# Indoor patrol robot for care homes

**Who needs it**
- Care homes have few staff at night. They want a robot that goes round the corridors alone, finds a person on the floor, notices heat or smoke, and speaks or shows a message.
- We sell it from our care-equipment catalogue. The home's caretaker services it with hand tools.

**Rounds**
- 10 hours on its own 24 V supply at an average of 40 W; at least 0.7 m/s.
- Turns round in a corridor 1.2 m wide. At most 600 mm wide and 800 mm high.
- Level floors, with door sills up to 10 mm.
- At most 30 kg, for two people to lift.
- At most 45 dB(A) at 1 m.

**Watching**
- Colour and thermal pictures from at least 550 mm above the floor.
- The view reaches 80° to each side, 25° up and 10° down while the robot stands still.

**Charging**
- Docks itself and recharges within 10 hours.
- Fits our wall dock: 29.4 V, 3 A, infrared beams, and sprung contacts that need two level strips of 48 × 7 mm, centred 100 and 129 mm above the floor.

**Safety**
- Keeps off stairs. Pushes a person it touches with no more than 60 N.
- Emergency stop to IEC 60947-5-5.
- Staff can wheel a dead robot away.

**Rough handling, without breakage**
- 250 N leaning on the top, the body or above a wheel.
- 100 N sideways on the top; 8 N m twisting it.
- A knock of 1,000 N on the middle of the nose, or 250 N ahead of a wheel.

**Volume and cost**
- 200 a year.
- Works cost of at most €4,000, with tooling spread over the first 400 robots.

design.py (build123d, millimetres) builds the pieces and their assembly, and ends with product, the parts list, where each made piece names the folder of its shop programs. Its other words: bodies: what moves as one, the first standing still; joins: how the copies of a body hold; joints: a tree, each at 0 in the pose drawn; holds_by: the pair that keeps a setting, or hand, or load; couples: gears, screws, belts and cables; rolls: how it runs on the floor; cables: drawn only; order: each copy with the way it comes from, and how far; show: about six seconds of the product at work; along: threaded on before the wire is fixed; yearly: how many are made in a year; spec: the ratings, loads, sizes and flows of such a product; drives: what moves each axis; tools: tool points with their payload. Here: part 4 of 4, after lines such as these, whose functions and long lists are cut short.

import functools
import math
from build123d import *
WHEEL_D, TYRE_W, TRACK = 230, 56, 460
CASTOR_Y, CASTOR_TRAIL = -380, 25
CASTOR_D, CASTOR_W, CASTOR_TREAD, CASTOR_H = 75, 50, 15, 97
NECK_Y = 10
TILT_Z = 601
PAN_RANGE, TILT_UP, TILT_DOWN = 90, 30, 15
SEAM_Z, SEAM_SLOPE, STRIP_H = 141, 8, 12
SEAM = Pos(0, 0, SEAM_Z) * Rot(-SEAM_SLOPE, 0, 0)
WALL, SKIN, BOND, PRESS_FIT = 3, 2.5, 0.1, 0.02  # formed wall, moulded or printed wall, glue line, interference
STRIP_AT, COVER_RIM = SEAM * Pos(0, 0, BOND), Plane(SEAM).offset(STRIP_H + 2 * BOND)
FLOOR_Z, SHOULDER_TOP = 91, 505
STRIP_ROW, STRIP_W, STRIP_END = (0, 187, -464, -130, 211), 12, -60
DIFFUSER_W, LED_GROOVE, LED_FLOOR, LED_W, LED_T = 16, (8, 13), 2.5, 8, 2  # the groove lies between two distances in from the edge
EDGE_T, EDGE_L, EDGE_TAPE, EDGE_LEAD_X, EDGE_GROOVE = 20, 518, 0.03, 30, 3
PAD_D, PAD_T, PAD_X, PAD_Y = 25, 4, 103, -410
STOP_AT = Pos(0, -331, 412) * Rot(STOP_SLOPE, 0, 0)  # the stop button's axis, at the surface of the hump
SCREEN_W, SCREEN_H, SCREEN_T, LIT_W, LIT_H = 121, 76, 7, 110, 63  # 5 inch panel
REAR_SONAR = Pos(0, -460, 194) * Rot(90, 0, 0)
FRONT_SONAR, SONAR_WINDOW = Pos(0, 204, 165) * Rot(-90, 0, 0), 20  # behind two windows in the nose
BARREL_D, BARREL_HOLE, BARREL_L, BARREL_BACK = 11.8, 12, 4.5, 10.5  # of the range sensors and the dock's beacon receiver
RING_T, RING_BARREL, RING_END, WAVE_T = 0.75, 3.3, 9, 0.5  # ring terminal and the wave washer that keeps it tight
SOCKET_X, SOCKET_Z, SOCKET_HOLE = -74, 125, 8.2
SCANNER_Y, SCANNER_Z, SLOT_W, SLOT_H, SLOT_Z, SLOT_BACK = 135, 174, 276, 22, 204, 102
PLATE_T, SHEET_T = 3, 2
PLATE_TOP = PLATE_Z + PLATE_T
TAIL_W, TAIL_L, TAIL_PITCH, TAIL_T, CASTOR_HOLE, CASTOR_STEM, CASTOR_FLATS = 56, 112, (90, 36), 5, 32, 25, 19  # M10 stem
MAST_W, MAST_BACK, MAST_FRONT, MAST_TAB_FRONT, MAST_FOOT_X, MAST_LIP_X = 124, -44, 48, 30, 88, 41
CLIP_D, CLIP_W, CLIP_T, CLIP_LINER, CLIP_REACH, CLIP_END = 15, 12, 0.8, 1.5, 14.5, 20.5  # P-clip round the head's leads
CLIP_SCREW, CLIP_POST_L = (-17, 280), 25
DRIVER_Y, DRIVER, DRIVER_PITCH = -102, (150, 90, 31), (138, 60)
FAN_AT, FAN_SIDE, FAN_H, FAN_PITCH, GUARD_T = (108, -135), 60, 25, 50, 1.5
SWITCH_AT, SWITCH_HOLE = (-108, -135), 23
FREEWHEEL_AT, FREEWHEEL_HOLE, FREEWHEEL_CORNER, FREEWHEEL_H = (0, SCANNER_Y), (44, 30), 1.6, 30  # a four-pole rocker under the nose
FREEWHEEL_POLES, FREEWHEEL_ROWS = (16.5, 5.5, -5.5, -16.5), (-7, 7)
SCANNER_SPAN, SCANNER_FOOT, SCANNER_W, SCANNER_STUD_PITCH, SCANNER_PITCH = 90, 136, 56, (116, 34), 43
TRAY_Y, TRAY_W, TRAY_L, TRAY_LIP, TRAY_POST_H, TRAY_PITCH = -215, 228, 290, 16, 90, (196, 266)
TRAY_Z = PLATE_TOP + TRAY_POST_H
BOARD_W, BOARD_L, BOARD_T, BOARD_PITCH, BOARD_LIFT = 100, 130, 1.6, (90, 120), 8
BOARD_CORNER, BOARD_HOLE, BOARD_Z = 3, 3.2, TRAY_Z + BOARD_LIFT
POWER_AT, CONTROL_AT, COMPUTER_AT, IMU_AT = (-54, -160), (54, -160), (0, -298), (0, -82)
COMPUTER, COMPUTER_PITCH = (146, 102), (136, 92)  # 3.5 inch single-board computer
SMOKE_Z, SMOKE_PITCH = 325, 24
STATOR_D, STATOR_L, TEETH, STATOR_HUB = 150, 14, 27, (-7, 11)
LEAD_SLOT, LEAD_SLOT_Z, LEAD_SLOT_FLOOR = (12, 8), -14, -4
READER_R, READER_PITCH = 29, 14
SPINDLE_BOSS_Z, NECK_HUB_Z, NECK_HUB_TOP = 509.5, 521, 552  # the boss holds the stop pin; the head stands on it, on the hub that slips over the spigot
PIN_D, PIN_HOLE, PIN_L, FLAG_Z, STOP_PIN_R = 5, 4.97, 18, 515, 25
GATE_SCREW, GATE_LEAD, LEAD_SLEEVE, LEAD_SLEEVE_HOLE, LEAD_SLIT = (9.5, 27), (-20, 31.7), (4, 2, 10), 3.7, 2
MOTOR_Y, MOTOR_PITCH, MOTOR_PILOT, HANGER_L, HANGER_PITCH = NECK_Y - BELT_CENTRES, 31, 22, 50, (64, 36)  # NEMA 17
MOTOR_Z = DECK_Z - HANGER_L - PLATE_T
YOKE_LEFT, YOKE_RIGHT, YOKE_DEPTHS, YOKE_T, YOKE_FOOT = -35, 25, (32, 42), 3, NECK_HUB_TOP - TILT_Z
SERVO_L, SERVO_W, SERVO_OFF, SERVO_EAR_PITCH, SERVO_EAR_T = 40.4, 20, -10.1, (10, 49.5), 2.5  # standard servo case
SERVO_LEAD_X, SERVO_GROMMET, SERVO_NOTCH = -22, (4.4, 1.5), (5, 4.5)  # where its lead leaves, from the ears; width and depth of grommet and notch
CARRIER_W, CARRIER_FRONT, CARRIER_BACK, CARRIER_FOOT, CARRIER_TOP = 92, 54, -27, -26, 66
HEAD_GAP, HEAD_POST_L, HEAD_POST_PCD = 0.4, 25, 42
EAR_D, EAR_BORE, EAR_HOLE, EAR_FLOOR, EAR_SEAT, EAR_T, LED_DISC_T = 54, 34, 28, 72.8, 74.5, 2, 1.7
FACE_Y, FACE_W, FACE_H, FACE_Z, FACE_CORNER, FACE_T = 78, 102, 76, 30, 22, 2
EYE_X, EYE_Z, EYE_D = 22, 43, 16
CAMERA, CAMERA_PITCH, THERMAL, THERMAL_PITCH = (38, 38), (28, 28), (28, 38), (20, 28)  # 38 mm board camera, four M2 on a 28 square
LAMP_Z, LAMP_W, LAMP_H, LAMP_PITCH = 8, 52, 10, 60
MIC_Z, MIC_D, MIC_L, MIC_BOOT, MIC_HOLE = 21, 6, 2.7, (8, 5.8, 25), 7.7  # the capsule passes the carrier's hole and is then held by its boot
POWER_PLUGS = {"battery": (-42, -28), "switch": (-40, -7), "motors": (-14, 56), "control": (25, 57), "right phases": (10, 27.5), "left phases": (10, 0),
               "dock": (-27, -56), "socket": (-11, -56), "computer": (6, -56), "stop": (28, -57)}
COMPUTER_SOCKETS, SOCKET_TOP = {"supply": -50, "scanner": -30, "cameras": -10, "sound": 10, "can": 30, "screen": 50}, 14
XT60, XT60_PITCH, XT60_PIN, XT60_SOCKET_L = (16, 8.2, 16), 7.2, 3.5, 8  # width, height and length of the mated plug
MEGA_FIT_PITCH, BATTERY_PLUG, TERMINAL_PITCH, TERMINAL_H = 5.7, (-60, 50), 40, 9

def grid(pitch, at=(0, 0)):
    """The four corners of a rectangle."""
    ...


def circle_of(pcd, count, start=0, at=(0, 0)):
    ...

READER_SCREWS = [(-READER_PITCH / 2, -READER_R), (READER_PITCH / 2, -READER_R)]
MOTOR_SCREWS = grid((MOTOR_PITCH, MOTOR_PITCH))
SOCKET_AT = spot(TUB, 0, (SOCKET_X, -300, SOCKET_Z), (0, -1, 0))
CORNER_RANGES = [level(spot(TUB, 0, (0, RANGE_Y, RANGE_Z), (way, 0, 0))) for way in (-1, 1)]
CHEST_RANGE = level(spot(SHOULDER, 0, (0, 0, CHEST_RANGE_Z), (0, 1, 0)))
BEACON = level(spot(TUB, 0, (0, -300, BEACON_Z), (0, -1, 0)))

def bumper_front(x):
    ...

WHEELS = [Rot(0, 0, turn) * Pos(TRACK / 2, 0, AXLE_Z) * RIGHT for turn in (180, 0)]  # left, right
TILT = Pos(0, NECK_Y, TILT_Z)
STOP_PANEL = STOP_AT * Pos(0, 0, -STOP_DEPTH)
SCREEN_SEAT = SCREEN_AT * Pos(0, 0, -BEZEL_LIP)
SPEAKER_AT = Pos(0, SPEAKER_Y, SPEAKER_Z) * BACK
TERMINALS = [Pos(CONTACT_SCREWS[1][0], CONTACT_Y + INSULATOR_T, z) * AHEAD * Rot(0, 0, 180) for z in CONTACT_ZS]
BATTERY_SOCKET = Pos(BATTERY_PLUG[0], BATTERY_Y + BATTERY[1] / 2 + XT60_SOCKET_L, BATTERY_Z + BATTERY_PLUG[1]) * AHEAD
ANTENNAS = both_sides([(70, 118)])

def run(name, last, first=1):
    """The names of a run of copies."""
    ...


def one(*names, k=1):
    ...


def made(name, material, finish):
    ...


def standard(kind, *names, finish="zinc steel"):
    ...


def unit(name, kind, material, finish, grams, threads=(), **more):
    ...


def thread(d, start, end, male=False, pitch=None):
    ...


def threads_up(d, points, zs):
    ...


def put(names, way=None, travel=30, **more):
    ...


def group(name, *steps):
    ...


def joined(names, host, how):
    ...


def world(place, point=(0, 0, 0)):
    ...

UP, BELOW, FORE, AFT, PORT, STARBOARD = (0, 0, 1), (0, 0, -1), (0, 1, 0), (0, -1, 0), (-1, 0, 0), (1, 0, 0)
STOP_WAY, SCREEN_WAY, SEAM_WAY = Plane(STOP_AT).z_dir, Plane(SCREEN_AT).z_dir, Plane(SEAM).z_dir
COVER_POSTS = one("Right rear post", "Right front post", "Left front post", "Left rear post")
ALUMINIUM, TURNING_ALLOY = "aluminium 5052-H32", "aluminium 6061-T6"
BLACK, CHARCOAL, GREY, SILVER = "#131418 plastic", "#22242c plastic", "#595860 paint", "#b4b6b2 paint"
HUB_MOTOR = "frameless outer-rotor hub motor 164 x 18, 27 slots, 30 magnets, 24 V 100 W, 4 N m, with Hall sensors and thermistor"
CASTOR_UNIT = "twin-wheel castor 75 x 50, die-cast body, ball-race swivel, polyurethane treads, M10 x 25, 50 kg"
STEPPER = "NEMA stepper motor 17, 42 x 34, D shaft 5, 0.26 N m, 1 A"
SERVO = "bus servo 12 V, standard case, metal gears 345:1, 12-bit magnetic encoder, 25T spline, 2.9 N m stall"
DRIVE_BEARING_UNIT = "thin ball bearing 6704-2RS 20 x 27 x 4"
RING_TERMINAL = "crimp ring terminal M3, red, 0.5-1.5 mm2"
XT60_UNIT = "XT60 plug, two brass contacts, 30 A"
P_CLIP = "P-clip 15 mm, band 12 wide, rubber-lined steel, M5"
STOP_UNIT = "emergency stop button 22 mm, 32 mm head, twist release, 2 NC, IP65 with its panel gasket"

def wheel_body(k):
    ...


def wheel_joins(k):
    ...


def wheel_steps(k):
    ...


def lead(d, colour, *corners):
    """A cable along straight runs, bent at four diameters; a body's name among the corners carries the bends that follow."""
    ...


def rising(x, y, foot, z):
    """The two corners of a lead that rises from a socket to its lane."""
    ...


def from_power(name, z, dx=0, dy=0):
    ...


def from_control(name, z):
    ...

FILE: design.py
def from_computer(name, z, dx=0):
    return rising(COMPUTER_SOCKETS[name] + dx, COMPUTER_AT[1] + COMPUTER[1] / 2 - 8, BOARD_Z + SOCKET_TOP, z)


def to_driver(x, z):
    return rising(x, DRIVER_Y + DRIVER[1] / 2 - 5, PLATE_TOP + DRIVER[2] + TERMINAL_H, z)[::-1]


def to_freewheel(way, colour, row, turn, z):
    """From a lane ahead of the mast, in under the scanner's bracket and down to one phase's tab."""
    x = FREEWHEEL_AT[0] + FREEWHEEL_POLES[SWITCHED.index((way, colour))]
    return [(x, turn, z), *rising(x, FREEWHEEL_AT[1] + FREEWHEEL_ROWS[row], FLOOR_Z + FREEWHEEL_H, z)[::-1]]


def switched_leads():
    """Two phases of each motor, from the power board's relays to the freewheel switch."""
    for k, (way, colour) in enumerate(SWITCHED):
        start = from_power("right phases" if way > 0 else "left phases", 233, -MEGA_FIT_PITCH / 2, MEGA_FIT_PITCH * (1 if colour == "yellow" else -1))
        lane, turn = -72 - 2.5 * k, 58 + 2.5 * k
        yield lead(2.2, colour, *start, (lane, start[-1][1], 233), (lane, -50, 233), (lane, 20, 158), (lane, turn, 158), *to_freewheel(way, colour, 1, turn, 158))


def motor_leads(wheel, way):
    """Three phases, the Hall sensors and the encoder, side by side through the axle. Two phases go to the freewheel switch, the rest to the driver."""
    star, d = STATOR_D / 2 - 21.5, 1.8
    inside = (("yellow", d, d, lambda z: [(d, 32, z), (*circle_of(2 * star, 1, 55)[0], -10)]),
              ("green", d, -d, lambda z: [(d, 24, z), (*circle_of(2 * star, 1, 35)[0], -10)]),
              ("grey", 0, 0, lambda z: [(0, star + 0.5, z)]),
              ("black", -d, -d, lambda z: [(-d, 22, z), (-24, 22, z), (-24, -READER_R, z), (-11, -READER_R, z)]),
              ("blue", -d, d, lambda z: [(-d, 32, z), (*circle_of(2 * star, 1, 125)[0], -10)]))
    for k, (colour, x, y, end) in enumerate(inside, -2):
        z, riser, lane = LEAD_SLOT_Z + 0.7 - 1.1 * y, 95 + 2.4 * k, 149 - 2.2 * k
        far = to_freewheel(way, colour, 0, 74 + k, lane) if (way, colour) in SWITCHED else to_driver(way * (TERMINAL_PITCH + 7 + 6 * k), lane)
        yield lead(d, colour, *far[::-1], (way * riser, far[0][1], lane), (way * riser, way * y, lane), *(world(wheel, p) for p in [(x, y, riser - TRACK / 2), (x, y, z), *end(z)]))


def head_lead(d, colour, start, x, y, *end):
    """Through the clip in the mast and up the spindle, where it twists; it bends as it crosses the tilt axis."""
    z = start[-1][2]
    return lead(d, colour, *start, (x, start[-1][1] + 40, z), (x, NECK_Y + y, z), (x, NECK_Y + y, CLIP_SCREW[1] + CLIP_W), "neck", (x, NECK_Y + y, NECK_HUB_TOP - 10), (x, NECK_Y + y, TILT_Z - 32),
                *(p if isinstance(p, str) else world(TILT, p) for p in end))

def camera_lead(dx, y, way):
    return head_lead(3, "black", from_computer("cameras", 240 - y, dx), -4, y, "head", (-4, y, 32), (-4, y, 70 - y), (way * EYE_X, 32, 70 - y), (way * EYE_X, 32, EYE_Z), (way * EYE_X, CARRIER_FRONT, EYE_Z))


def ear_lead(name, way):
    y, z, hole = -1.3 * way, 53 + 3 * way, EAR_HOLE / 4
    return head_lead(1.6, "blue", from_control(name, 226 - y), -6.8, y, "head", (-6.8, y, 32), (-6.8, y, z), (-6.8, -20 * way, z), (way * 58, 0, z), (way * 58, 0, hole), (way * EAR_FLOOR, 0, hole))


def stop_cord(d=4, r=16, pitch=4.4, turns=12.5):
    """Four cores for both contacts. Its coil holds 1.25 m, so the cover lifts clear of the head before the plug is drawn."""
    *rise, (x, y, z) = from_power("stop", 270)
    first = lead(d, "yellow", *rise, (x, y, z), (x, y + r + 1, z))
    angles = [k * math.pi / 2 for k in range(1, round(4 * turns))]
    coil = [["body", [round(v, 2) for v in (x + r - r * math.cos(a), y + r + 1 + r * math.sin(a), z + pitch * a / (2 * math.pi))],
             [round(v, 3) for v in (math.sin(a), math.cos(a), pitch / (2 * math.pi * r))]] for a in angles]
    last = lead(d, "yellow", (x + 2 * r, y + r + 1, z + pitch * turns), world(STOP_PANEL, (x + 2 * r, 0, -80)), world(STOP_PANEL, (x + 2 * r, 0, -47)))
    return {**first, "through": first["through"] + coil + last["through"]}


def battery_lead(colour, way):
    """It rises from the plug within the notch. Its loop under the tray lets the pack come straight down to the floor before the plug is drawn."""
    start, (x, y, z) = from_power("battery", 228, dy=way * POLE), world(BATTERY_SOCKET, (way * POLE, 0, XT60[2]))
    back, loop_x, loop_y = start[0][1], -96 - way * POLE, -106 + way * POLE
    return lead(3.5, colour, *start, (-128, back, 228), (-128, back, 166), (loop_x, back, 166), (loop_x, loop_y, 176), (x, loop_y, 176), (x, y + 15, 176), (x, y + 15, z), (x, y, z))


def switch_lead(way):
    y = POWER_AT[1] + POWER_PLUGS["switch"][1] + way * MEGA_FIT_PITCH / 2
    return lead(3.5, "red", *from_power("switch", 228, dy=way * MEGA_FIT_PITCH / 2), (-125, y, 228), (-125, -152 + 5 * way, 164 + 4 * way),
                *rising(SWITCH_AT[0] - 4 * way, SWITCH_AT[1], TAB_Z, 138)[::-1])


def to_barrel(window, straight=35):
    return [world(window.location, (0, 0, -reach)) for reach in (straight, BARREL_BACK)]


def to_corner_range(way):
    """Under the bumper's lug, outside its block."""
    return [(way * 104, 56, 144), (way * 104, 85, 110), *to_barrel(CORNER_RANGES[way > 0], 24)]


def tail_lane(x):
    """Along the tray beside the computer."""
    return [(x, -268, TRAY_TOP + 1.5), (x, -385, TRAY_TOP + 1.5)]


def to_drop_sensor(way):
    return [*tail_lane(way * 107), *rising(way * PAD_X, PAD_Y, PLATE_TOP + 12, 170)[::-1]]


def dock_lead(colour, dx, terminal):
    x, riser = POWER_AT[0] + POWER_PLUGS["dock"][0] + dx, -52 + 1.5 * dx
    end = _, y, z = world(terminal, (RING_END, 0, WAVE_T + RING_BARREL / 2))
    return lead(2.4, colour, *from_power("dock", 214, dx), (x, -240, 214), (x, -265, TRAY_TOP + 1.4), (x, -385, TRAY_TOP + 1.4), (riser, y, TRAY_TOP + 1.4), (riser, y, z), end)


def antenna_lead(way):
    x, y = ANTENNAS[0]
    z = SLOT_Z + SLOT_H / 2 + SKIN + 0.7
    return lead(1.2, "black", *rising(way * 60, COMPUTER_AT[1] + 20, BOARD_Z + BOARD_T, 256), (way * 16, -235, 256), (way * 16, -10, 256), (way * 16, 30, 212), (way * 16, 65, 212),
                (way * (x - 20), 92, z), (way * (x - 20), y - 6, z))


TRAY_TOP, POLE = TRAY_Z + SHEET_T, XT60_PITCH / 2
TAB_Z, EDGE_LEAD_Z = FLOOR_Z + 26, STRIP_H - EDGE_GROOVE / 2
SWITCHED = [(way, colour) for way in (1, -1) for colour in ("yellow", "blue")]  # the freewheel switch's poles: U and W of the right motor, then of the left
GATE_Y = NECK_Y + GATE_LEAD[1]

# Rails
#   pack   battery (21 to 29.4 V, behind its own 25 A fuse) to the power board. Dock contacts and hand socket, 29.4 V 3 A, join it there ahead of the main switch,
#          each through its diode, so that neither is live, and one 5 A fuse: the robot charges switched off, and off is off on the charger too
#   24 V   from the main switch ("switch"): 1.5 A (2.7 peak) for the electronics behind 5 A, 15 A peak for the wheels behind 20 A and the relay
#   12 V   a buck on the power board, 3 A, for the computer and its USB loads, 1.5 A; the controller shuts it down on the dock, which leaves 2.6 A to charge in 7 hours.
#          A buck on the controller board, 3 A, with a fuse for each branch: stepper 0.5 A and servo 1.4 A peak (2.5 A), head lamps 0.24 A (0.5 A), strip and fan 0.46 A (1 A)
#   5 V    its own buck from 24 V on the controller board, 0.4 A: range, drop, smoke, beacon and home sensors; 3.3 V from it, 0.1 A: controller, CAN and inertial unit
#   Ground meets the frame at one plated screw hole of the power board, by way of the tray and its posts.
# Loads
#   hub motors: the motor driver, 15 A peak a channel; three phases of 1 mm2 in PTFE, a Hall lead and an encoder lead through each axle. The driver brakes and parks.
#     V goes straight to the driver; U and W go by the freewheel switch and a 16 A changeover relay each ("left phases", "right phases"), which, dropped, takes the phase
#     off the driver and ties it to V. Shorted so, the robot stops from 3 km/h in 120. There is no friction brake: it would creep at 0.1 m/s on 1 in 12, so ramps are barred in its map
#   pan stepper: A4988 on the controller board, 1 A, "stepper"; its home gate: "gate". Tilt servo with its encoder: one-wire bus, "servo"
#   stop button ("stop" on the power board): one contact has the wheels braked and opens the switch that feeds stepper and servo;
#     the other drops the five relays 0.4 to 1 s later, when the robot stands. Without power the head may sink to its stop
#   the relays' coils return through the controller. If its rail fails, its watchdog runs out, or the hand charger is plugged in, it has the wheels braked and they drop in 15 ms
#   safety edge ("edge"): a touch or a broken lead stops the wheels. Dock: the beacon receiver ("beacon") gives its bearing, and the power board reports the contacts' voltage
#   fan: 12 V, "fan". Strip, ear lights and headlight: three MOSFETs. Sonars, drop sensors, smoke sensor and inertial unit: their plugs on the controller board
#   cameras, scanner and screen: USB from the computer; loudspeaker and microphone: its sound socket; computer, controller, driver and range sensors share the CAN bus
# Plugs that fit each other carry the same supply on the same pins. The leads' plugs, but for the battery's, and the ties between them aren't drawn
CABLES = [
    battery_lead("red", 1), battery_lead("black", -1), switch_lead(1), switch_lead(-1),
    lead(3.5, "red", *from_power("motors", 228, -POLE), *to_driver(-13, 214)), lead(3.5, "black", *from_power("motors", 228, POLE), *to_driver(-3, 214)),
    *motor_leads(WHEELS[0], -1), *motor_leads(WHEELS[1], 1), *switched_leads(),
    lead(5, "brown", *from_power("left phases", 247, MEGA_FIT_PITCH / 2), *to_driver(8 - TERMINAL_PITCH, 247)),
    lead(5, "brown", *from_power("right phases", 240, MEGA_FIT_PITCH / 2), (-42, -52, 240), (-42, -52, 195), (TERMINAL_PITCH - 8, -52, 195), *to_driver(TERMINAL_PITCH - 8, 160)),
    dock_lead("black", -2.5, TERMINALS[0]), dock_lead("red", 2.5, TERMINALS[1]),
    lead(3.5, "black", *from_power("socket", 222), (-88, -240, 222), (-88, -272, TRAY_TOP + 2), (-88, -400, TRAY_TOP + 2), (SOCKET_X, -415, SOCKET_Z),
         world(SOCKET_AT.location, (0, 0, -14))),
    stop_cord(),
    lead(4, "black", *from_power("computer", 227), *from_computer("supply", 227)[::-1]),
    lead(4, "grey", *from_power("control", 219), *from_control("supply", 219)[::-1]),
    lead(3, "green", *from_control("computer", 223), *from_computer("can", 223)[::-1]),
    lead(3, "green", *from_control("driver", 212), *to_driver(10, 212)),
    lead(2, "grey", *from_control("imu", 207), *rising(*IMU_AT, TRAY_TOP + 7, 207)[::-1]),
    lead(2, "black", *from_control("fan", 208), (122, -156, 208), (122, -182, 200), (122, -182, 115), (122, FAN_AT[1] - FAN_SIDE / 2, 115)),
    lead(2, "blue", *from_control("strip", 213), (135, -167, 213), *(world(STRIP_AT, (x, STRIP_END - 20, z)) for x, z in ((150, 26), (175, 26), (175, LED_FLOOR + LED_W)))),
    lead(2, "black", *from_control("edge", 218), (128, -177, 218), (128, -140, 218), (124, -20, 165),
         *(world(STRIP_AT, p) for p in ((105, 165, STRIP_H + 2), (EDGE_LEAD_X, 180, STRIP_H + 2), (EDGE_LEAD_X, 198, EDGE_LEAD_Z), (EDGE_LEAD_X, bumper_front(EDGE_LEAD_X), EDGE_LEAD_Z)))),
    lead(3, "grey", *from_control("rear sonar", 212), (82, -245, 212), (82, -270, TRAY_TOP + 1.7), (82, -400, TRAY_TOP + 1.7), world(REAR_SONAR, (0, 0, -45)), world(REAR_SONAR, (0, 0, -20))),
    lead(3, "grey", *from_control("front sonar", 218), (104, -105, 218), (98, -55, 218), (80, -20, 165), (70, 168, 165), world(FRONT_SONAR, (0, 0, -36)), world(FRONT_SONAR, (0, 0, -20))),
    lead(2.5, "grey", *from_control("right range", 209), (114, -135, 209), (114, -60, 209), (108, -20, 144), *to_corner_range(1)),
    lead(2.5, "grey", *from_control("left range", 213), (109, -115, 213), (109, -50, 213), (105, -50, 178), (-104, -50, 178), *to_corner_range(-1)),
    lead(2.5, "grey", *from_control("chest range", 240), (84, -50, 240), (84, 75, 290), *to_barrel(CHEST_RANGE)),
    lead(2.5, "grey", *from_control("right drop", 208), (107, -218, 208), *to_drop_sensor(1)),
    lead(2.5, "grey", *from_control("left drop", 207), (34, -238, 207), (-107, -238, 207), *to_drop_sensor(-1)),
    lead(2, "grey", *from_control("beacon", 212), (77, -243, 212), *tail_lane(77), *to_barrel(BEACON)),
    lead(2.5, "grey", *from_control("smoke", 226), (46, -50, 226), (10, 30, 204), (10, 62, 204), (10, 62, 270), (10, MAST_FRONT + 4, 295), (10, MAST_FRONT + 4, SMOKE_Z - 15)),
    lead(4, "black", *from_control("stepper", 250), (55, -48, 290), (55, -48, 375), (0, -98, MOTOR_Z - 29.5), (0, MOTOR_Y - 27, MOTOR_Z - 29.5)),
    lead(1.6, "grey", *from_control("gate", 234), (56, -50, 234), (56, GATE_Y, 234), (56, GATE_Y, 436), *rising(GATE_LEAD[0], GATE_Y, 436, FLAG_Z + 1), (-5, GATE_Y, FLAG_Z + 1)),
    lead(3, "black", *from_computer("scanner", 236), (-12, -200, 236), (-12, -40, 236), (-12, 20, SCANNER_Z + 8), (-12, SCANNER_Y - SCANNER_W / 2, SCANNER_Z + 8)),
    lead(4, "black", *from_computer("screen", 262), (40, -120, 310), world(SCREEN_SEAT, (0, -5, -SCREEN_T - 36)), world(SCREEN_SEAT, (0, -5, -SCREEN_T - 6))),
    lead(2.5, "black", *from_computer("sound", 248, 3), (24, -200, 248), (24, -50, 248), (44, 0, 275), (74, 0, 275), (74, 62, 300), (0, 96, 358), world(SPEAKER_AT, (0, -24, 6.6))),
    antenna_lead(-1), antenna_lead(1),
    head_lead(2.5, "orange", from_control("servo", 230), YOKE_RIGHT + SERVO_LEAD_X, 0, (YOKE_RIGHT + SERVO_LEAD_X, 0, SERVO_OFF - SERVO_L / 2 - SERVO_GROMMET[1])),
    camera_lead(3, -1, 1), camera_lead(-3, -4.6, -1), ear_lead("left ear", -1), ear_lead("right ear", 1),
    head_lead(2, "white", from_control("headlight", 235), -4, 5, "head", (-4, 5, 32), (-4, 5, 50), (-4, 24, 50), (-4, 45.5, 21), (-4, 45.5, LAMP_Z), (-4, CARRIER_FRONT, LAMP_Z)),
    head_lead(1.6, "grey", from_computer("sound", 237.6, -3), -4, 2.4, "head", (-4, 2.4, 32), (-4, 2.4, 56), (0, 27, 56), (0, 44, 34), (0, 44, MIC_Z), (0, FACE_Y - FACE_T - 1 - MIC_L, MIC_Z)),
]

product = {
    "name": "Indoor patrol robot for care homes",
    "yearly": 200,
    "pieces": {
        **made("Tub", "ABS", BLACK), **made("Body cover", "ABS", GREY), **made("Rear panel", "ABS", CHARCOAL), **made("Shoulder shell", "ABS", CHARCOAL),
        **made("Light diffuser", "acrylic", "#9fe3ff plastic"), **made("Bumper strip", "ABS", BLACK), **made("Tail pad", "rubber EPDM", "black rubber"),
        **made("Label", ALUMINIUM, "aluminium"), **made("Stop cup", "PA12", BLACK), **made("Screen bezel", "PA12", BLACK),
        **made("Scanner liner", "PA12", BLACK), **made("Speaker mount", "PA12", BLACK), **made("Contact insulator", "PA12", BLACK),
        **made("Charging contact", "brass C360", "nickel"), **made("Left rear post", "PA12", BLACK), **made("Right rear post", "PA12", BLACK),
        **made("Left front post", "PA12", BLACK), **made("Right front post", "PA12", BLACK), **made("Left fender", "ABS", SILVER), **made("Right fender", "ABS", SILVER),
        **made("Collar", "PA12", CHARCOAL), **made("Neck cover", "ABS", BLACK), **made("Head cap", "ABS", SILVER), **made("Head underside", "ABS", BLACK),
        **made("Face panel", "acrylic", BLACK), **made("Ear light", "acrylic", "#5cc4ff plastic"), **made("Ear plate", "acrylic", BLACK),
        **made("Base plate", ALUMINIUM, "aluminium"), **made("Axle beam", "steel DC01", "zinc steel"), **made("Axle clamp", TURNING_ALLOY, "aluminium"),
        **made("Clamp cap", "structural steel S355", "zinc steel"), **made("Tail plate", "mild steel S235", "zinc steel"),
        **made("Mast", ALUMINIUM, "aluminium"), **made("Mast deck", ALUMINIUM, "aluminium"), **made("Motor plate", ALUMINIUM, "aluminium"),
        **made("Battery strap", "steel DC01", "zinc steel"), **made("Battery foam", "foam", "dark grey foam"), **made("Battery hatch", ALUMINIUM, "black anodised aluminium"),
        **made("Scanner bracket", ALUMINIUM, "aluminium"),
        **made("Electronics tray", ALUMINIUM, "aluminium"), **made("Power board", "FR4", "green"), **made("Controller board", "FR4", "green"),
        **made("Tyre", "rubber NR", "black rubber"), **made("Rim", TURNING_ALLOY, "black anodised aluminium"), **made("Side cover", TURNING_ALLOY, "black anodised aluminium"),
        **made("Axle", "steel C45", "blackened steel"), **made("Lead bush", "PA12", BLACK), **made("Axle sleeve", "acetal (POM)", BLACK), **made("Hub cap", "ABS", "#77797c paint"),
        **made("Pan housing", TURNING_ALLOY, "aluminium"), **made("Pan spacer", TURNING_ALLOY, "aluminium"), **made("Pan spindle", TURNING_ALLOY, "aluminium"),
        **made("Yoke", "mild steel S235", "blackened steel"), **made("Camera carrier", ALUMINIUM, "aluminium"), **made("Trunnion", "stainless steel 303", "stainless steel"),
        **made("Neck hub", TURNING_ALLOY, "aluminium"), **made("Bearing block", TURNING_ALLOY, "aluminium"), **made("Tilt hub", "stainless steel 303", "stainless steel"),
        **made("Bumper block", TURNING_ALLOY, "aluminium"), **made("Nose glide", "acetal (POM)", BLACK),

        # Machine screws and set screws are bought with a locking patch (DIN 267-28), which isn't drawn
        **standard("STUD M6x45", "Clamp stud"), **standard("STUD M5x15", "Frame stud"), **standard("STUD M4x12", "Plate stud", "Deck stud"),
        **standard("STUD M4x35", "Fan stud"), **standard("STUD M3x10", "Sensor stud", "Hanger stud", "Head stud"), **standard("STANDOFF M3x8", "Board standoff"),
        **standard("CLINCH M4", "Tub nut", "Deck clinch nut"), **standard("CLINCH M3", "Carrier nut", "Liner nut"), **standard("INSERT M4x8", "Post insert", finish="brass"),
        **standard("ISO10511 M10", "Castor nut"), **standard("ISO10511 M6", "Clamp nut"), **standard("ISO10511 M5", "Frame nut"),
        **standard("ISO10511 M4", "Plate nut", "Deck nut"), **standard("ISO10511 M3", "Sensor nut"), **standard("ISO4035 M8x1", "Socket nut"),
        **standard("ISO7089 M10", "Castor washer"), **standard("ISO7089 M5", "Clip washer"), **standard("ISO7380 M5x10", "Clip screw"), **standard("DIN137 M3", "Terminal washer"), **standard("ISO7380 M3x10", "Terminal screw", "Liner screw"),
        **standard("ISO7380 M4x12", "Side cover screw", "Hub cap screw", "Floor screw", "Hatch screw", "Housing screw", "Tray screw", finish="blackened steel"),
        **standard("ISO7380 M4x16", "Cover screw", finish="blackened steel"),
        **standard("ISO7380 M3x8", "Reader screw", "Contact screw", "Hanger screw", "Yoke screw", "Block screw", "Trunnion screw", "Headlight screw", "Head screw"),
        **standard("ISO7380 M3x6", "Scanner screw", "Smoke sensor screw", "Board screw", "Motor screw", "Gate screw", "Servo screw", "Horn screw"),
        **standard("ISO4762 M2x6", "Camera screw"), **standard("ISO7380 M5x12", "Bumper block screw", finish="blackened steel"), **standard("ISO7380 M5x25", "Bumper screw", "Glide screw"),
        **unit("Bumper washer", "large washer ISO 7093 M5, 15 x 5.3 x 1", "steel", "zinc steel", 1.2),
        **standard("ISO4762 M4x20", "Collar screw", finish="blackened steel"), **standard("ISO4026 M3x5", "Set screw", finish="blackened steel"),
        **standard("TAPPING 2.9x9.5", "Speaker screw"), **standard("TAPPING 2.9x13", "Neck screw", finish="blackened steel"),
        **standard("ISO4026 M5x6", "Neck set screw", finish="blackened steel"), **standard("ISO2338 5x18", "Stop pin", finish="steel"), **standard("ISO2338 3x10", "Neck dowel", finish="steel"),
        **standard("BEARING 6903", "Wheel bearing inner ring", "Wheel bearing outer ring", finish="steel"),
        **standard("BEARING 6805", "Pan bearing inner ring", "Pan bearing outer ring", finish="steel"),
        **unit("Tilt bearing inner ring", "flanged ball bearing F688-2RS 8 x 16 x 5", "steel", "steel", 1.4),
        **unit("Tilt bearing outer ring", "flanged ball bearing F688-2RS 8 x 16 x 5", "steel", "steel", 3),
        **unit("Drive bearing inner ring", DRIVE_BEARING_UNIT, "steel", "steel", 2.2), **unit("Drive bearing outer ring", DRIVE_BEARING_UNIT, "steel", "steel", 3.5),
        **unit("Wave washer", "wave spring washer 17 x 24 x 0.25, for 17 mm shaft, 30 N", "spring steel", "blackened steel", 0.43, flexible=True),
        **unit("Stator circlip", "shaft circlip DIN 471 20 x 1.2, groove 19 x 1.3", "spring steel", "blackened steel", 1.3),
        **unit("Spindle circlip", "shaft circlip DIN 471 25 x 1.2, groove 23.9 x 1.3", "spring steel", "blackened steel", 1.8),
        **unit("Housing circlip", "two-turn spiral retaining ring without lugs, for a 37 bore, groove 39 x 1.6, wire 3.25 x 0.72", "spring steel", "blackened steel", 4),
        **unit("Stator key", "parallel key DIN6885 A 6 x 6 x 14, steel C45", "steel C45", "steel", 3.6),
        **unit("Wheel seal", "lip seal for a 17 shaft, 28 outside, 7 wide, NBR", "rubber", "black rubber", 4),
        **unit("Tray post", "hexagon standoff M4 x 90, female-female, 7 across flats, brass", "brass", "brass", 30, threads_up(4, [(0, 0)], (0, 12)) + threads_up(4, [(0, 0)], (TRAY_POST_H, TRAY_POST_H - 12))),
        **unit("Head post", "hexagon standoff M3 x 25, female-female, 5.5 across flats, brass", "brass", "brass", 4.5, threads_up(3, [(0, 0)], (0, 10)) + threads_up(3, [(0, 0)], (HEAD_POST_L, HEAD_POST_L - 10))),
        **unit("Clip post", "hexagon standoff M5 x 25, female-female, 8 across flats, brass", "brass", "brass", 8.5, threads_up(5, [(0, 0)], (0, 10)) + threads_up(5, [(0, 0)], (CLIP_POST_L, CLIP_POST_L - 10))),
        **unit("Clip band", P_CLIP, "zinc steel", "zinc steel", 6.6), **unit("Clip liner", P_CLIP, "rubber", "black rubber", 1.6),
        **unit("Ring terminal", RING_TERMINAL, "copper, tinned", "tin", 0.42), **unit("Terminal sleeve", RING_TERMINAL, "pvc", "red plastic", 0.08),
        **unit("Motor hanger", "hexagon standoff M3 x 50, female-female, 5.5 across flats, brass", "brass", "brass", 10.4, threads_up(3, [(0, 0)], (0, 8)) + threads_up(3, [(0, 0)], (HANGER_L, HANGER_L - 8))),

        **unit("Stator", HUB_MOTOR, "laminated silicon steel", "steel", 720), **unit("Stator winding", HUB_MOTOR, "copper", "copper", 310), **unit("Hall board", HUB_MOTOR, "FR4", "green", 4),
        **unit("Magnet ring", HUB_MOTOR, "steel ring with neodymium magnets", "nickel", 410),
        **unit("Encoder ring", "magnetic encoder ring 64 x 50 x 3, 64 poles", "ferrite", "dark grey plastic", 14),
        **unit("Encoder reader", "magnetic encoder reader 5 V, 4096 counts a turn", "PA6", "black plastic", 6, threads_up(3, READER_SCREWS, (-1, -9))),
        **unit("Castor stem", CASTOR_UNIT, "steel", "zinc steel", 45, [thread(10, (0, 0, CASTOR_H), (0, 0, CASTOR_H + CASTOR_STEM), True)]),
        **unit("Castor body", CASTOR_UNIT, "zinc", "chrome", 230), **unit("Castor wheel", CASTOR_UNIT, "PA6", "#2b2d2e plastic", 65),
        **unit("Pan motor", STEPPER, "steel", "black steel", 216, threads_up(3, MOTOR_SCREWS, (0, -4.5))), **unit("Pan motor shaft", STEPPER, "steel", "steel", 4.5),
        **unit("Small pulley", "timing pulley GT2, 20 teeth, 6 mm belt, bore 5", "aluminium 6061", "aluminium", 6, [thread(3, (2.5, 0, 3.5), (8, 0, 3.5))]),
        **unit("Large pulley", "timing pulley GT2, 80 teeth, 6 mm belt, bore 25", "aluminium 6061", "aluminium", 46, [thread(3, (12.5, 0, 3.5), (18, 0, 3.5))]),
        **unit("Pan belt", "timing belt round-tooth 2 mm, 6 wide, endless, 200 long, 100 teeth", "rubber", "black rubber", 1.5, flexible=True),
        **unit("Spindle liner", "nylon tube 18 x 17, cut to 106", "PA6", "white plastic", 2.7),
        **unit("Lead sleeve", "silicone sleeve 4 x 2, 10 long", "silicone", "black rubber", 0.1), **unit("Microphone boot", "silicone sleeve 8 x 5.8, 25 long", "silicone", "black rubber", 0.7),
        **unit("Saddle seal", "edge seal for a 3 mm panel, EPDM channel with a 5 mm sponge bulb, 1.1 m", "rubber EPDM", "black rubber", 45),
        **unit("Home gate", "slotted optical gate 5 V, 6 mm gap", "PC", "black plastic", 3),
        **unit("Tilt servo", SERVO, "PA6-GF30", "black plastic", 60),
        **unit("Tilt servo output", SERVO, "steel", "steel", 1.2),

        **unit("Battery", "lithium-ion battery pack 7S 25.2 V 18 Ah, 20 A, with protection board, thermistor and 25 A fuse", "PVC", "#2456a8 plastic", 3200),
        **unit("Battery plug", XT60_UNIT, "PA6", "yellow plastic", 1.6), **unit("Plug contact", XT60_UNIT, "brass", "brass", 1.4),
        **unit("Motor driver", "two-channel hub motor servo driver 24 V, 2 x 15 A, CAN", "aluminium 6061", "black anodised aluminium", 430),
        **unit("Computer", "3.5 inch single-board computer 12 V 12 W with heat sink, Wi-Fi, CAN and audio amplifier", "aluminium 6061", "#1f5a35 plastic", 320),
        **unit("Fan", "axial fan 60 x 60 x 25, 12 V 1.5 W, 38 m3/h", "PBT-GF30", "black plastic", 60),
        **unit("Fan guard", "wire finger guard for a 60 mm fan", "steel", "chrome", 9),
        **unit("Laser scanner", "planar laser scanner 5 V 2 W, 25 m, USB", "PC", "black plastic", 120, threads_up(3, grid((SCANNER_PITCH, SCANNER_PITCH)), (0, 6))),
        **unit("Sonar", "ultrasonic range module 5 V, two 16 mm transducers", "aluminium 6061", "aluminium", 9),
        **unit("Drop sensor", "time-of-flight drop sensor 5 V", "ABS", "black plastic", 5),
        **unit("Range sensor", "time-of-flight range sensor, 8 x 8 zones over 45 deg, 4 m, 5 V 0.3 W, CAN", "ABS", "black plastic", 3),
        **unit("Beacon receiver", "infrared receiver for a dock's left and right beams, 38 kHz, 5 V", "ABS", "black plastic", 3),
        **unit("Safety edge", "self-adhesive pressure-sensitive safety edge 12 x 20, 518 long, 20 N, 10 overtravel, with 8k2 end resistor", "rubber EPDM", "black rubber", 90),
        **unit("Smoke sensor", "photoelectric smoke sensor module 5 V", "ABS", "black plastic", 15, threads_up(3, circle_of(SMOKE_PITCH, 2), (0, 6))),
        **unit("Inertial unit", "six-axis inertial module 3.3 V, I2C, on foam tape", "ABS", "black plastic", 5),
        **unit("Antenna", "self-adhesive Wi-Fi antenna 50 x 12", "PET", "black plastic", 1),
        **unit("Speaker", "full-range loudspeaker 66 x 66 x 28, 4 ohm, 5 W", "steel", "black steel", 120),
        **unit("Screen", "5 inch touch screen 800 x 480, 5 V 2 W", "glass", "#a9d8ff plastic", 115),
        **unit("Stop button body", STOP_UNIT, "PA6", "black plastic", 14, [thread(22, (0, 0, -13), (0, 0, -0.5), True, 1.5)]),
        **unit("Stop button head", STOP_UNIT, "PA6", "#9c2235 plastic", 9),
        **unit("Stop button nut", STOP_UNIT, "PA6", "grey plastic", 4, [thread(22, (0, 0, -SKIN - 6), (0, 0, -SKIN), pitch=1.5)]),
        **unit("Stop button contacts", STOP_UNIT, "PA6", "grey plastic", 28),
        **unit("Main switch", "round rocker switch, hole 23, on-off, 20 A 30 V DC", "PA6", "black plastic", 8.5),
        **unit("Freewheel switch", "rocker switch, four poles, cut-out 44 x 30, on-off, 20 A 30 V DC", "PA6", "black plastic", 38),
        **unit("Charging socket", "DC barrel socket, panel 5.5 x 2.5, M8, 30 V 5 A", "brass", "nickel", 5, [thread(8, (0, 0, 0), (0, 0, -9), True, 1)]),
        **unit("LED strip", "self-adhesive blue LED strip 12 V 4 W, 8 wide", "silicone", "white plastic", 22, flexible=True),
        **unit("LED disc", "round LED module 34, blue, side-emitting, 12 V 0.4 W", "FR4", "white plastic", 3),
        **unit("Camera", "USB camera module 1080P, 38 mm board on four M2 posts, M12 lens 2.8 mm, 121 deg, 5 V 1 W", "ABS", "#2a2f3a plastic", 30, threads_up(2, grid(CAMERA_PITCH), (0, 6))),
        **unit("Thermal camera", "thermal camera module 5 to 150 C, 2.9 mm germanium lens, 5 V 0.5 W", "aluminium 6061", "#4a4452 paint", 28, threads_up(2, grid(THERMAL_PITCH), (0, 6))),
        **unit("Headlight", "LED headlight module 12 V 2 W with lens", "PC", "white plastic", 18, threads_up(3, circle_of(LAMP_PITCH, 2), (0, 7))),
        **unit("Microphone", "wired microphone 6 x 2.7, 3.3 V, with screened lead", "aluminium 6061", "aluminium", 0.3),
    },
    "bodies": {
        "body": ["Base plate-1"],
        "left wheel": wheel_body(1),
        "right wheel": wheel_body(2),
        "castor": ["Castor body-1"],
        "left castor wheel": ["Castor wheel-1"],
        "right castor wheel": ["Castor wheel-2"],
        "pan rotor": one("Pan motor shaft", "Small pulley", "Set screw"),
        "neck": [*one("Pan spindle", "Spindle liner", "Spindle circlip", "Large pulley", "Yoke", "Tilt servo", "Tilt bearing outer ring"), "Set screw-2", "Stop pin-3",
                 *one("Neck dowel", "Neck hub", "Bearing block", "Drive bearing outer ring"), *run("Neck set screw", 2), *run("Block screw", 4),
                 *run("Pan bearing inner ring", 2), *run("Yoke screw", 4), *run("Servo screw", 4), *run("Neck cover", 2), *run("Neck screw", 4)],
        "head": [*one("Camera carrier", "Tilt servo output", "Tilt bearing inner ring", "Trunnion", "Camera", "Thermal camera", "Headlight", "Head underside", "Head cap", "Face panel", "Microphone"),
                 *run("Carrier nut", 2), *run("Head stud", 8), *run("Horn screw", 4), *run("Trunnion screw", 2), *run("Camera screw", 8), *run("Headlight screw", 2), *run("Head screw", 8), *run("Head post", 8),
                 *run("LED disc", 2), *run("Ear light", 2), *run("Ear plate", 2), *one("Tilt hub", "Drive bearing inner ring", "Microphone boot")],
        "stop button": ["Stop button head-1"],
    },
    # Foams, pads, label, antennas, inertial unit, lamps, safety edge, ear rings, face panel and screen stick on tape and peel off; the nearest word is glue
    # The posts' inserts are melted in, the battery's plug holds by its sprung contacts, and the pan and tilt bearings are push fits between shoulders and circlips; the nearest word is press
    "joins": [
        *joined(run("Clamp stud", 8) + run("Frame stud", 8) + run("Plate stud", 16) + run("Fan stud", 4) + run("Sensor stud", 4) + run("Tub nut", 10), "Base plate-1", "press"),
        *joined(run("Board standoff", 12), "Electronics tray-1", "press"), ["Inertial unit-1", "Electronics tray-1", "glue"], *joined(run("Liner nut", 4), "Scanner bracket-1", "press"),
        ["Battery foam-1", "Battery hatch-1", "glue"], ["Battery foam-2", "Battery strap-1", "glue"], *joined(run("Plug contact", 2), "Battery-1", "press"),
        *wheel_joins(1), *wheel_joins(2),
        *joined([*one("Contact insulator", "Sonar", "Light diffuser", "Beacon receiver"), *run("Tail pad", 2), *run("Range sensor", 2)], "Tub-1", "glue"),
        ["Safety edge-1", "Bumper strip-1", "glue"], ["Saddle seal-1", "Body cover-1", "clamp"],
        *joined(one("Main switch", "Freewheel switch"), "Tub-1", "snap"), ["LED strip-1", "Light diffuser-1", "glue"],
        *joined([*one("Rear panel", "Stop cup", "Left fender", "Right fender"), *COVER_POSTS], "Body cover-1", "glue"),
        *[[insert, post, "press"] for insert, post in zip(run("Post insert", 4), COVER_POSTS)],
        ["Label-1", "Rear panel-1", "glue"], *joined([*run("Antenna", 2), "Sonar-2"], "Scanner liner-1", "glue"),
        *joined([*one("Screen bezel", "Speaker mount"), "Range sensor-3"], "Shoulder shell-1", "glue"), ["Screen-1", "Screen bezel-1", "glue"],
        *joined(run("Deck stud", 4) + run("Deck clinch nut", 7) + run("Hanger stud", 4), "Mast deck-1", "press"),
        *joined(["Pan bearing outer ring-1", *run("Stop pin", 2)], "Pan housing-1", "press"), ["Housing circlip-1", "Pan housing-1", "snap"],
        *joined([*run("Pan bearing inner ring", 2), "Stop pin-3", "Neck dowel-1"], "Pan spindle-1", "press"), ["Spindle circlip-1", "Pan spindle-1", "snap"],
        ["Tilt bearing outer ring-1", "Yoke-1", "press"], *joined(run("Neck cover", 2), "Neck hub-1", "clamp"),
        ["Drive bearing outer ring-1", "Bearing block-1", "press"], ["Drive bearing inner ring-1", "Tilt hub-1", "press"],
        ["Spindle liner-1", "Pan spindle-1", "glue"], ["Lead sleeve-1", "Mast deck-1", "press"],
        *joined([*run("Carrier nut", 2), *run("Head stud", 8), "Microphone boot-1"], "Camera carrier-1", "press"), ["Tilt bearing inner ring-1", "Trunnion-1", "press"],
        *joined(["Face panel-1", *run("LED disc", 2), *run("Ear light", 2)], "Head cap-1", "glue"), *[[f"Ear plate-{k}", f"LED disc-{k}", "glue"] for k in (1, 2)],
        ["Microphone-1", "Microphone boot-1", "press"],
    ],
    "joints": [
        *[{"name": f"{name} wheel", "type": "hinge", "on": "body", "moves": f"{name} wheel", "at": world(wheel), "axis": [-1, 0, 0]} for name, wheel in zip(("left", "right"), WHEELS)],
        {"name": "castor swivel", "type": "hinge", "on": "body", "moves": "castor", "at": [0, CASTOR_Y, CASTOR_H], "axis": [0, 0, 1]},
        *[{"name": f"{name} castor wheel", "type": "hinge", "on": "castor", "moves": f"{name} castor wheel",
           "at": [way * (CASTOR_W - CASTOR_TREAD) / 2, CASTOR_Y - CASTOR_TRAIL, CASTOR_D / 2], "axis": [-1, 0, 0]} for name, way in (("left", -1), ("right", 1))],
        {"name": "pan", "type": "hinge", "on": "body", "moves": "neck", "at": [0, NECK_Y, SHOULDER_TOP], "axis": [0, 0, 1], "range": [-PAN_RANGE, PAN_RANGE]},
        {"name": "pan rotor", "type": "hinge", "on": "body", "moves": "pan rotor", "at": [0, MOTOR_Y, MOTOR_Z], "axis": [0, 0, 1]},
        {"name": "tilt", "type": "hinge", "on": "neck", "moves": "head", "at": [0, NECK_Y, TILT_Z], "axis": [1, 0, 0], "range": [-TILT_DOWN, TILT_UP]},
        {"name": "stop", "type": "slide", "on": "body", "moves": "stop button", "at": world(STOP_AT), "axis": list(-STOP_WAY), "range": [0, 5],
         "holds_by": ["Stop button head-1", "Stop button body-1"]},  # it latches inside; the twist that frees it isn't listed
    ],
    "couples": [{"follows": "pan rotor", "drive": "pan", "between": ["Small pulley-1", "Large pulley-1"], "belt": "Pan belt-1"}],
    "drives": [
        *[{"joint": f"{name} wheel", "by": one("Stator", "Magnet ring", k=k), "rated": 4, "peak": 10, "speed": 420} for k, name in ((1, "left"), (2, "right"))],
        {"joint": "pan", "by": one("Pan motor", "Pan motor shaft"), "rated": 0.65, "peak": 1.0, "speed": 60},
        {"joint": "tilt", "by": one("Tilt servo", "Tilt servo output"), "rated": 1.0, "peak": 1.5, "speed": 45},  # the torque limit set in the servo
    ],
    "tools": [{"on": "Camera-1", "at": [EYE_X, NECK_Y + FACE_Y, TILT_Z + EYE_Z], "payload_kg": 0}],
    "rolls": {"along": [0, 1, 0], "wheels": [["left wheel", "Tyre-1"], ["right wheel", "Tyre-2"], ["left castor wheel", "Castor wheel-1"], ["right castor wheel", "Castor wheel-2"]]},
    "cables": CABLES,
    "order": [
        put("Base plate-1"),
        put(run("Clamp stud", 8) + run("Frame stud", 8) + run("Plate stud", 16) + run("Fan stud", 4) + run("Sensor stud", 4), BELOW, 50),
        put(run("Tub nut", 10), UP),
        put(one("Axle beam", "Tail plate"), UP, 50),
        put(run("Axle clamp", 2) + run("Bumper block", 2), UP, 50), put(run("Bumper block screw", 4), BELOW),
        group("mast", put("Mast-1"), put("Smoke sensor-1", FORE), put(run("Smoke sensor screw", 2), AFT),
              put("Clip post-1", AFT), put("Clip screw-1", FORE), put(one("Clip band", "Clip liner"), AFT), put("Clip washer-1", PORT), put("Clip screw-2", AFT)),
        put("@mast", UP, 50),
        put(run("Frame nut", 8), UP),
        group("contacts", put("Contact insulator-1"), put(run("Charging contact", 2), AFT), put(run("Contact screw", 2) + run("Terminal washer", 2), FORE),
              *[put(one("Ring terminal", "Terminal sleeve", k=k), FORE) for k in (1, 2)], put(run("Terminal screw", 2), FORE)),
        group("tub", put("Tub-1"), put("@contacts", FORE), put("Sonar-1", FORE), put("Beacon receiver-1", -BEACON.z_dir),
              *[put(f"Range sensor-{k}", -window.z_dir) for k, window in enumerate(CORNER_RANGES, 1)], put("Charging socket-1", SOCKET_AT.z_dir), put("Socket nut-1", -SOCKET_AT.z_dir),
              put([*one("Main switch", "Freewheel switch"), *run("Tail pad", 2)], BELOW, 40), put("Light diffuser-1", UP), put("LED strip-1", SEAM_WAY)),
        put("@tub", BELOW, 150),
        put(run("Floor screw", 6), BELOW),
        put(run("Nose glide", 2), BELOW, 100), put(run("Glide screw", 2), UP),
        group("bumper", put("Bumper strip-1"), put("Safety edge-1", Plane(SEAM).y_dir, 60)),
        put("@bumper", SEAM_WAY, 60), put(run("Bumper washer", 4), SEAM_WAY), put(run("Bumper screw", 4), SEAM_WAY),
        *wheel_steps(1), *wheel_steps(2),
        put(run("Clamp cap", 2), UP), put(run("Clamp nut", 8), UP),
        put([*one("Castor stem", "Castor body"), *run("Castor wheel", 2)], BELOW, 60), put("Castor washer-1", UP), put("Castor nut-1", UP),
        put([*one("Motor driver", "Fan"), *run("Drop sensor", 2)], UP, 60), put("Fan guard-1", UP),
        group("strap", put("Battery strap-1"), put("Battery foam-2", BELOW, 90)),
        put("@strap", UP, 100),
        group("scanner", put("Scanner bracket-1"), put(run("Liner nut", 4), BELOW), put("Laser scanner-1", UP), put(run("Scanner screw", 4), BELOW)),
        put("@scanner", UP, 60),
        put(run("Plate nut", 16) + run("Sensor nut", 4) + run("Tray post", 4), UP, 90),
        group("liner", put("Scanner liner-1"), put(run("Antenna", 2), UP), put("Sonar-2", AFT)),
        put("@liner", UP, 70), put(run("Liner screw", 4), UP, 50),

        group("tray", put("Electronics tray-1"), put(run("Board standoff", 12), BELOW), put(one("Power board", "Controller board", "Computer", "Inertial unit"), UP), put(run("Board screw", 12), UP)),
        put("@tray", UP, 60), put(run("Tray screw", 4), UP),
        group("pan motor", put("Motor plate-1"), put(one("Pan motor", "Pan motor shaft"), BELOW, 40), put(run("Motor screw", 4), UP), put("Small pulley-1", UP), put("Set screw-1", AFT)),
        group("spindle", put("Pan spindle-1"), put(one("Pan bearing inner ring", "Pan bearing outer ring", k=2), BELOW, 60),
              put("Stop pin-3", FORE), put("Neck dowel-1", UP), put("Spindle liner-1", UP, 110)),
        group("pan stage", put("Mast deck-1"), put(run("Deck stud", 4) + run("Hanger stud", 4), UP), put(run("Deck clinch nut", 7), BELOW),
              put("Pan housing-1", UP, 50), put([*run("Housing screw", 4), *run("Stop pin", 2)], UP), put("Lead sleeve-1", BELOW),
              put(one("Pan bearing inner ring", "Pan bearing outer ring"), UP, 50), put("Pan spacer-1", UP, 40),
              put("Housing circlip-1", UP), put("@spindle", UP, 80), put("Spindle circlip-1", BELOW), put("Home gate-1", FORE), put("Gate screw-1", UP),
              put("Large pulley-1", BELOW), put("Set screw-2", AFT, 12), put(run("Motor hanger", 4), BELOW), put("@pan motor", BELOW, 50), put(run("Hanger screw", 4), BELOW),
              put("Pan belt-1", in_place="threaded")),  # it is slipped over the pulleys with the motor's plate slid in; the hanger screws are tightened then
        put("@pan stage", path=[[0, 0, 10], [0, -130, 0]]), put(run("Deck nut", 4), BELOW, 15),
        group("screen", put("Screen bezel-1"), put("Screen-1", -SCREEN_WAY, 60)),
        group("speaker", put("Speaker mount-1"), put("Speaker-1", AFT), put(run("Speaker screw", 4), AFT)),
        group("shoulder", put("Shoulder shell-1"), put("@screen", SCREEN_WAY, 60), put("@speaker", AFT, 50), put("Range sensor-3", -CHEST_RANGE.z_dir)),
        put("@shoulder", UP, 330), put("Collar-1", UP, 60), put(run("Collar screw", 3), UP),
        group("yoke", put("Yoke-1"), put(one("Tilt bearing inner ring", "Tilt bearing outer ring"), PORT)),
        group("block", put("Bearing block-1"), put(one("Drive bearing inner ring", "Drive bearing outer ring"), STARBOARD), put("Tilt hub-1", STARBOARD)),
        group("carrier", put("Camera carrier-1"), put(run("Head stud", 4) + run("Carrier nut", 2), STARBOARD, 15), put(run("Head stud", 8, 5), PORT, 15),
              put(one("Camera", "Thermal camera", "Headlight", "Microphone boot"), FORE), put("Microphone-1", FORE), put(run("Camera screw", 8) + run("Headlight screw", 2), AFT),
              put(run("Head post", 4), PORT), put(run("Head post", 8, 5), STARBOARD)),
        group("head", put("Neck hub-1"), put("@yoke", UP), put(run("Yoke screw", 4), UP),
              put(one("Tilt servo", "Tilt servo output"), STARBOARD, 50), put(run("Servo screw", 4), STARBOARD), put("@block", STARBOARD), put(run("Block screw", 4), STARBOARD),
              put("Neck cover-1", AFT, 60), put("Neck cover-2", FORE, 60), put(run("Neck screw", 2), AFT, 50), put(run("Neck screw", 4, 3), FORE, 50),
              put("@carrier", UP, 90), put("Trunnion-1", PORT, 50), put(run("Trunnion screw", 2), PORT), put(run("Horn screw", 4), STARBOARD),
              put("Head underside-1", BELOW, 110), put(run("Head screw", 2), PORT), put(run("Head screw", 4, 3), STARBOARD),
              put("Head cap-1", path=[[0, 10, 6], [0, 0, 120]]), put(run("Head screw", 6, 5), PORT, 40), put(run("Head screw", 8, 7), STARBOARD, 40),
              put("Face panel-1", FORE), *[put(name, way) for k, way in ((1, PORT), (2, STARBOARD)) for name in one("LED disc", "Ear light", "Ear plate", k=k)]),
        put("@head", UP, 50), put("Neck set screw-1", AFT, 40), put("Neck set screw-2", FORE, 40),
        group("stop", put("Stop cup-1"), put(one("Stop button body", "Stop button head"), STOP_WAY, 60), put("Stop button nut-1", -STOP_WAY), put("Stop button contacts-1", -STOP_WAY)),
        *[group(f"post {k + 1}", put(post), put(f"Post insert-{k + 1}", BELOW)) for k, post in enumerate(COVER_POSTS)],
        group("cover", put("Body cover-1"), put("Rear panel-1", FORE, 130), put("Label-1", AFT), put("@stop", -STOP_WAY, 60),
              *[put(f"@post {k + 1}", PORT if k < 2 else STARBOARD, 60) for k in range(4)],
              put("Left fender-1", PORT, 100), put("Right fender-1", STARBOARD, 100),
              put("Saddle seal-1", in_place="threaded")),  # it is pushed onto the edge bit by bit
        put("@cover", UP, 650), put(run("Cover screw", 4), BELOW),
        group("hatch", put("Battery hatch-1"), put("Battery foam-1", UP)),
        group("battery", put("Battery-1"), put(["Battery plug-1", *run("Plug contact", 2)], FORE)),
        put("@battery", BELOW, 90), put("@hatch", BELOW), put(run("Hatch screw", 4), BELOW),
    ],
    "show": [
        {"light": True, "seconds": 0.3},
        {"move": {"roll": 500, "pan": 70, "tilt": -10}, "seconds": 1.8},
        {"move": {"pan": -80, "tilt": 28}, "seconds": 1.8},
        {"move": {"pan": 0, "tilt": 0}, "seconds": 0.9},
        {"move": {"roll": 0}, "seconds": 1.5},
    ],
    "spec": {"size": [522, 692, 700], "grams": 23000, "volts": 24, "watts": 40, "run_hours": 10,
             "loads": [*[{"on": copy, "newtons": 250, "way": list(BELOW)} for copy in one("Head cap", "Body cover", "Right fender")],
                       {"on": "Head cap-1", "newtons": 100, "way": list(PORT)}, {"joint": "pan", "newton_metres": 8},
                       *[{"on": "Bumper strip-1", "newtons": newtons, "way": list(AFT), "at": world(STRIP_AT, (x, bumper_front(x), STRIP_H / 2))} for x, newtons in ((0, 1000), (TRACK / 2, 250))]]},
}
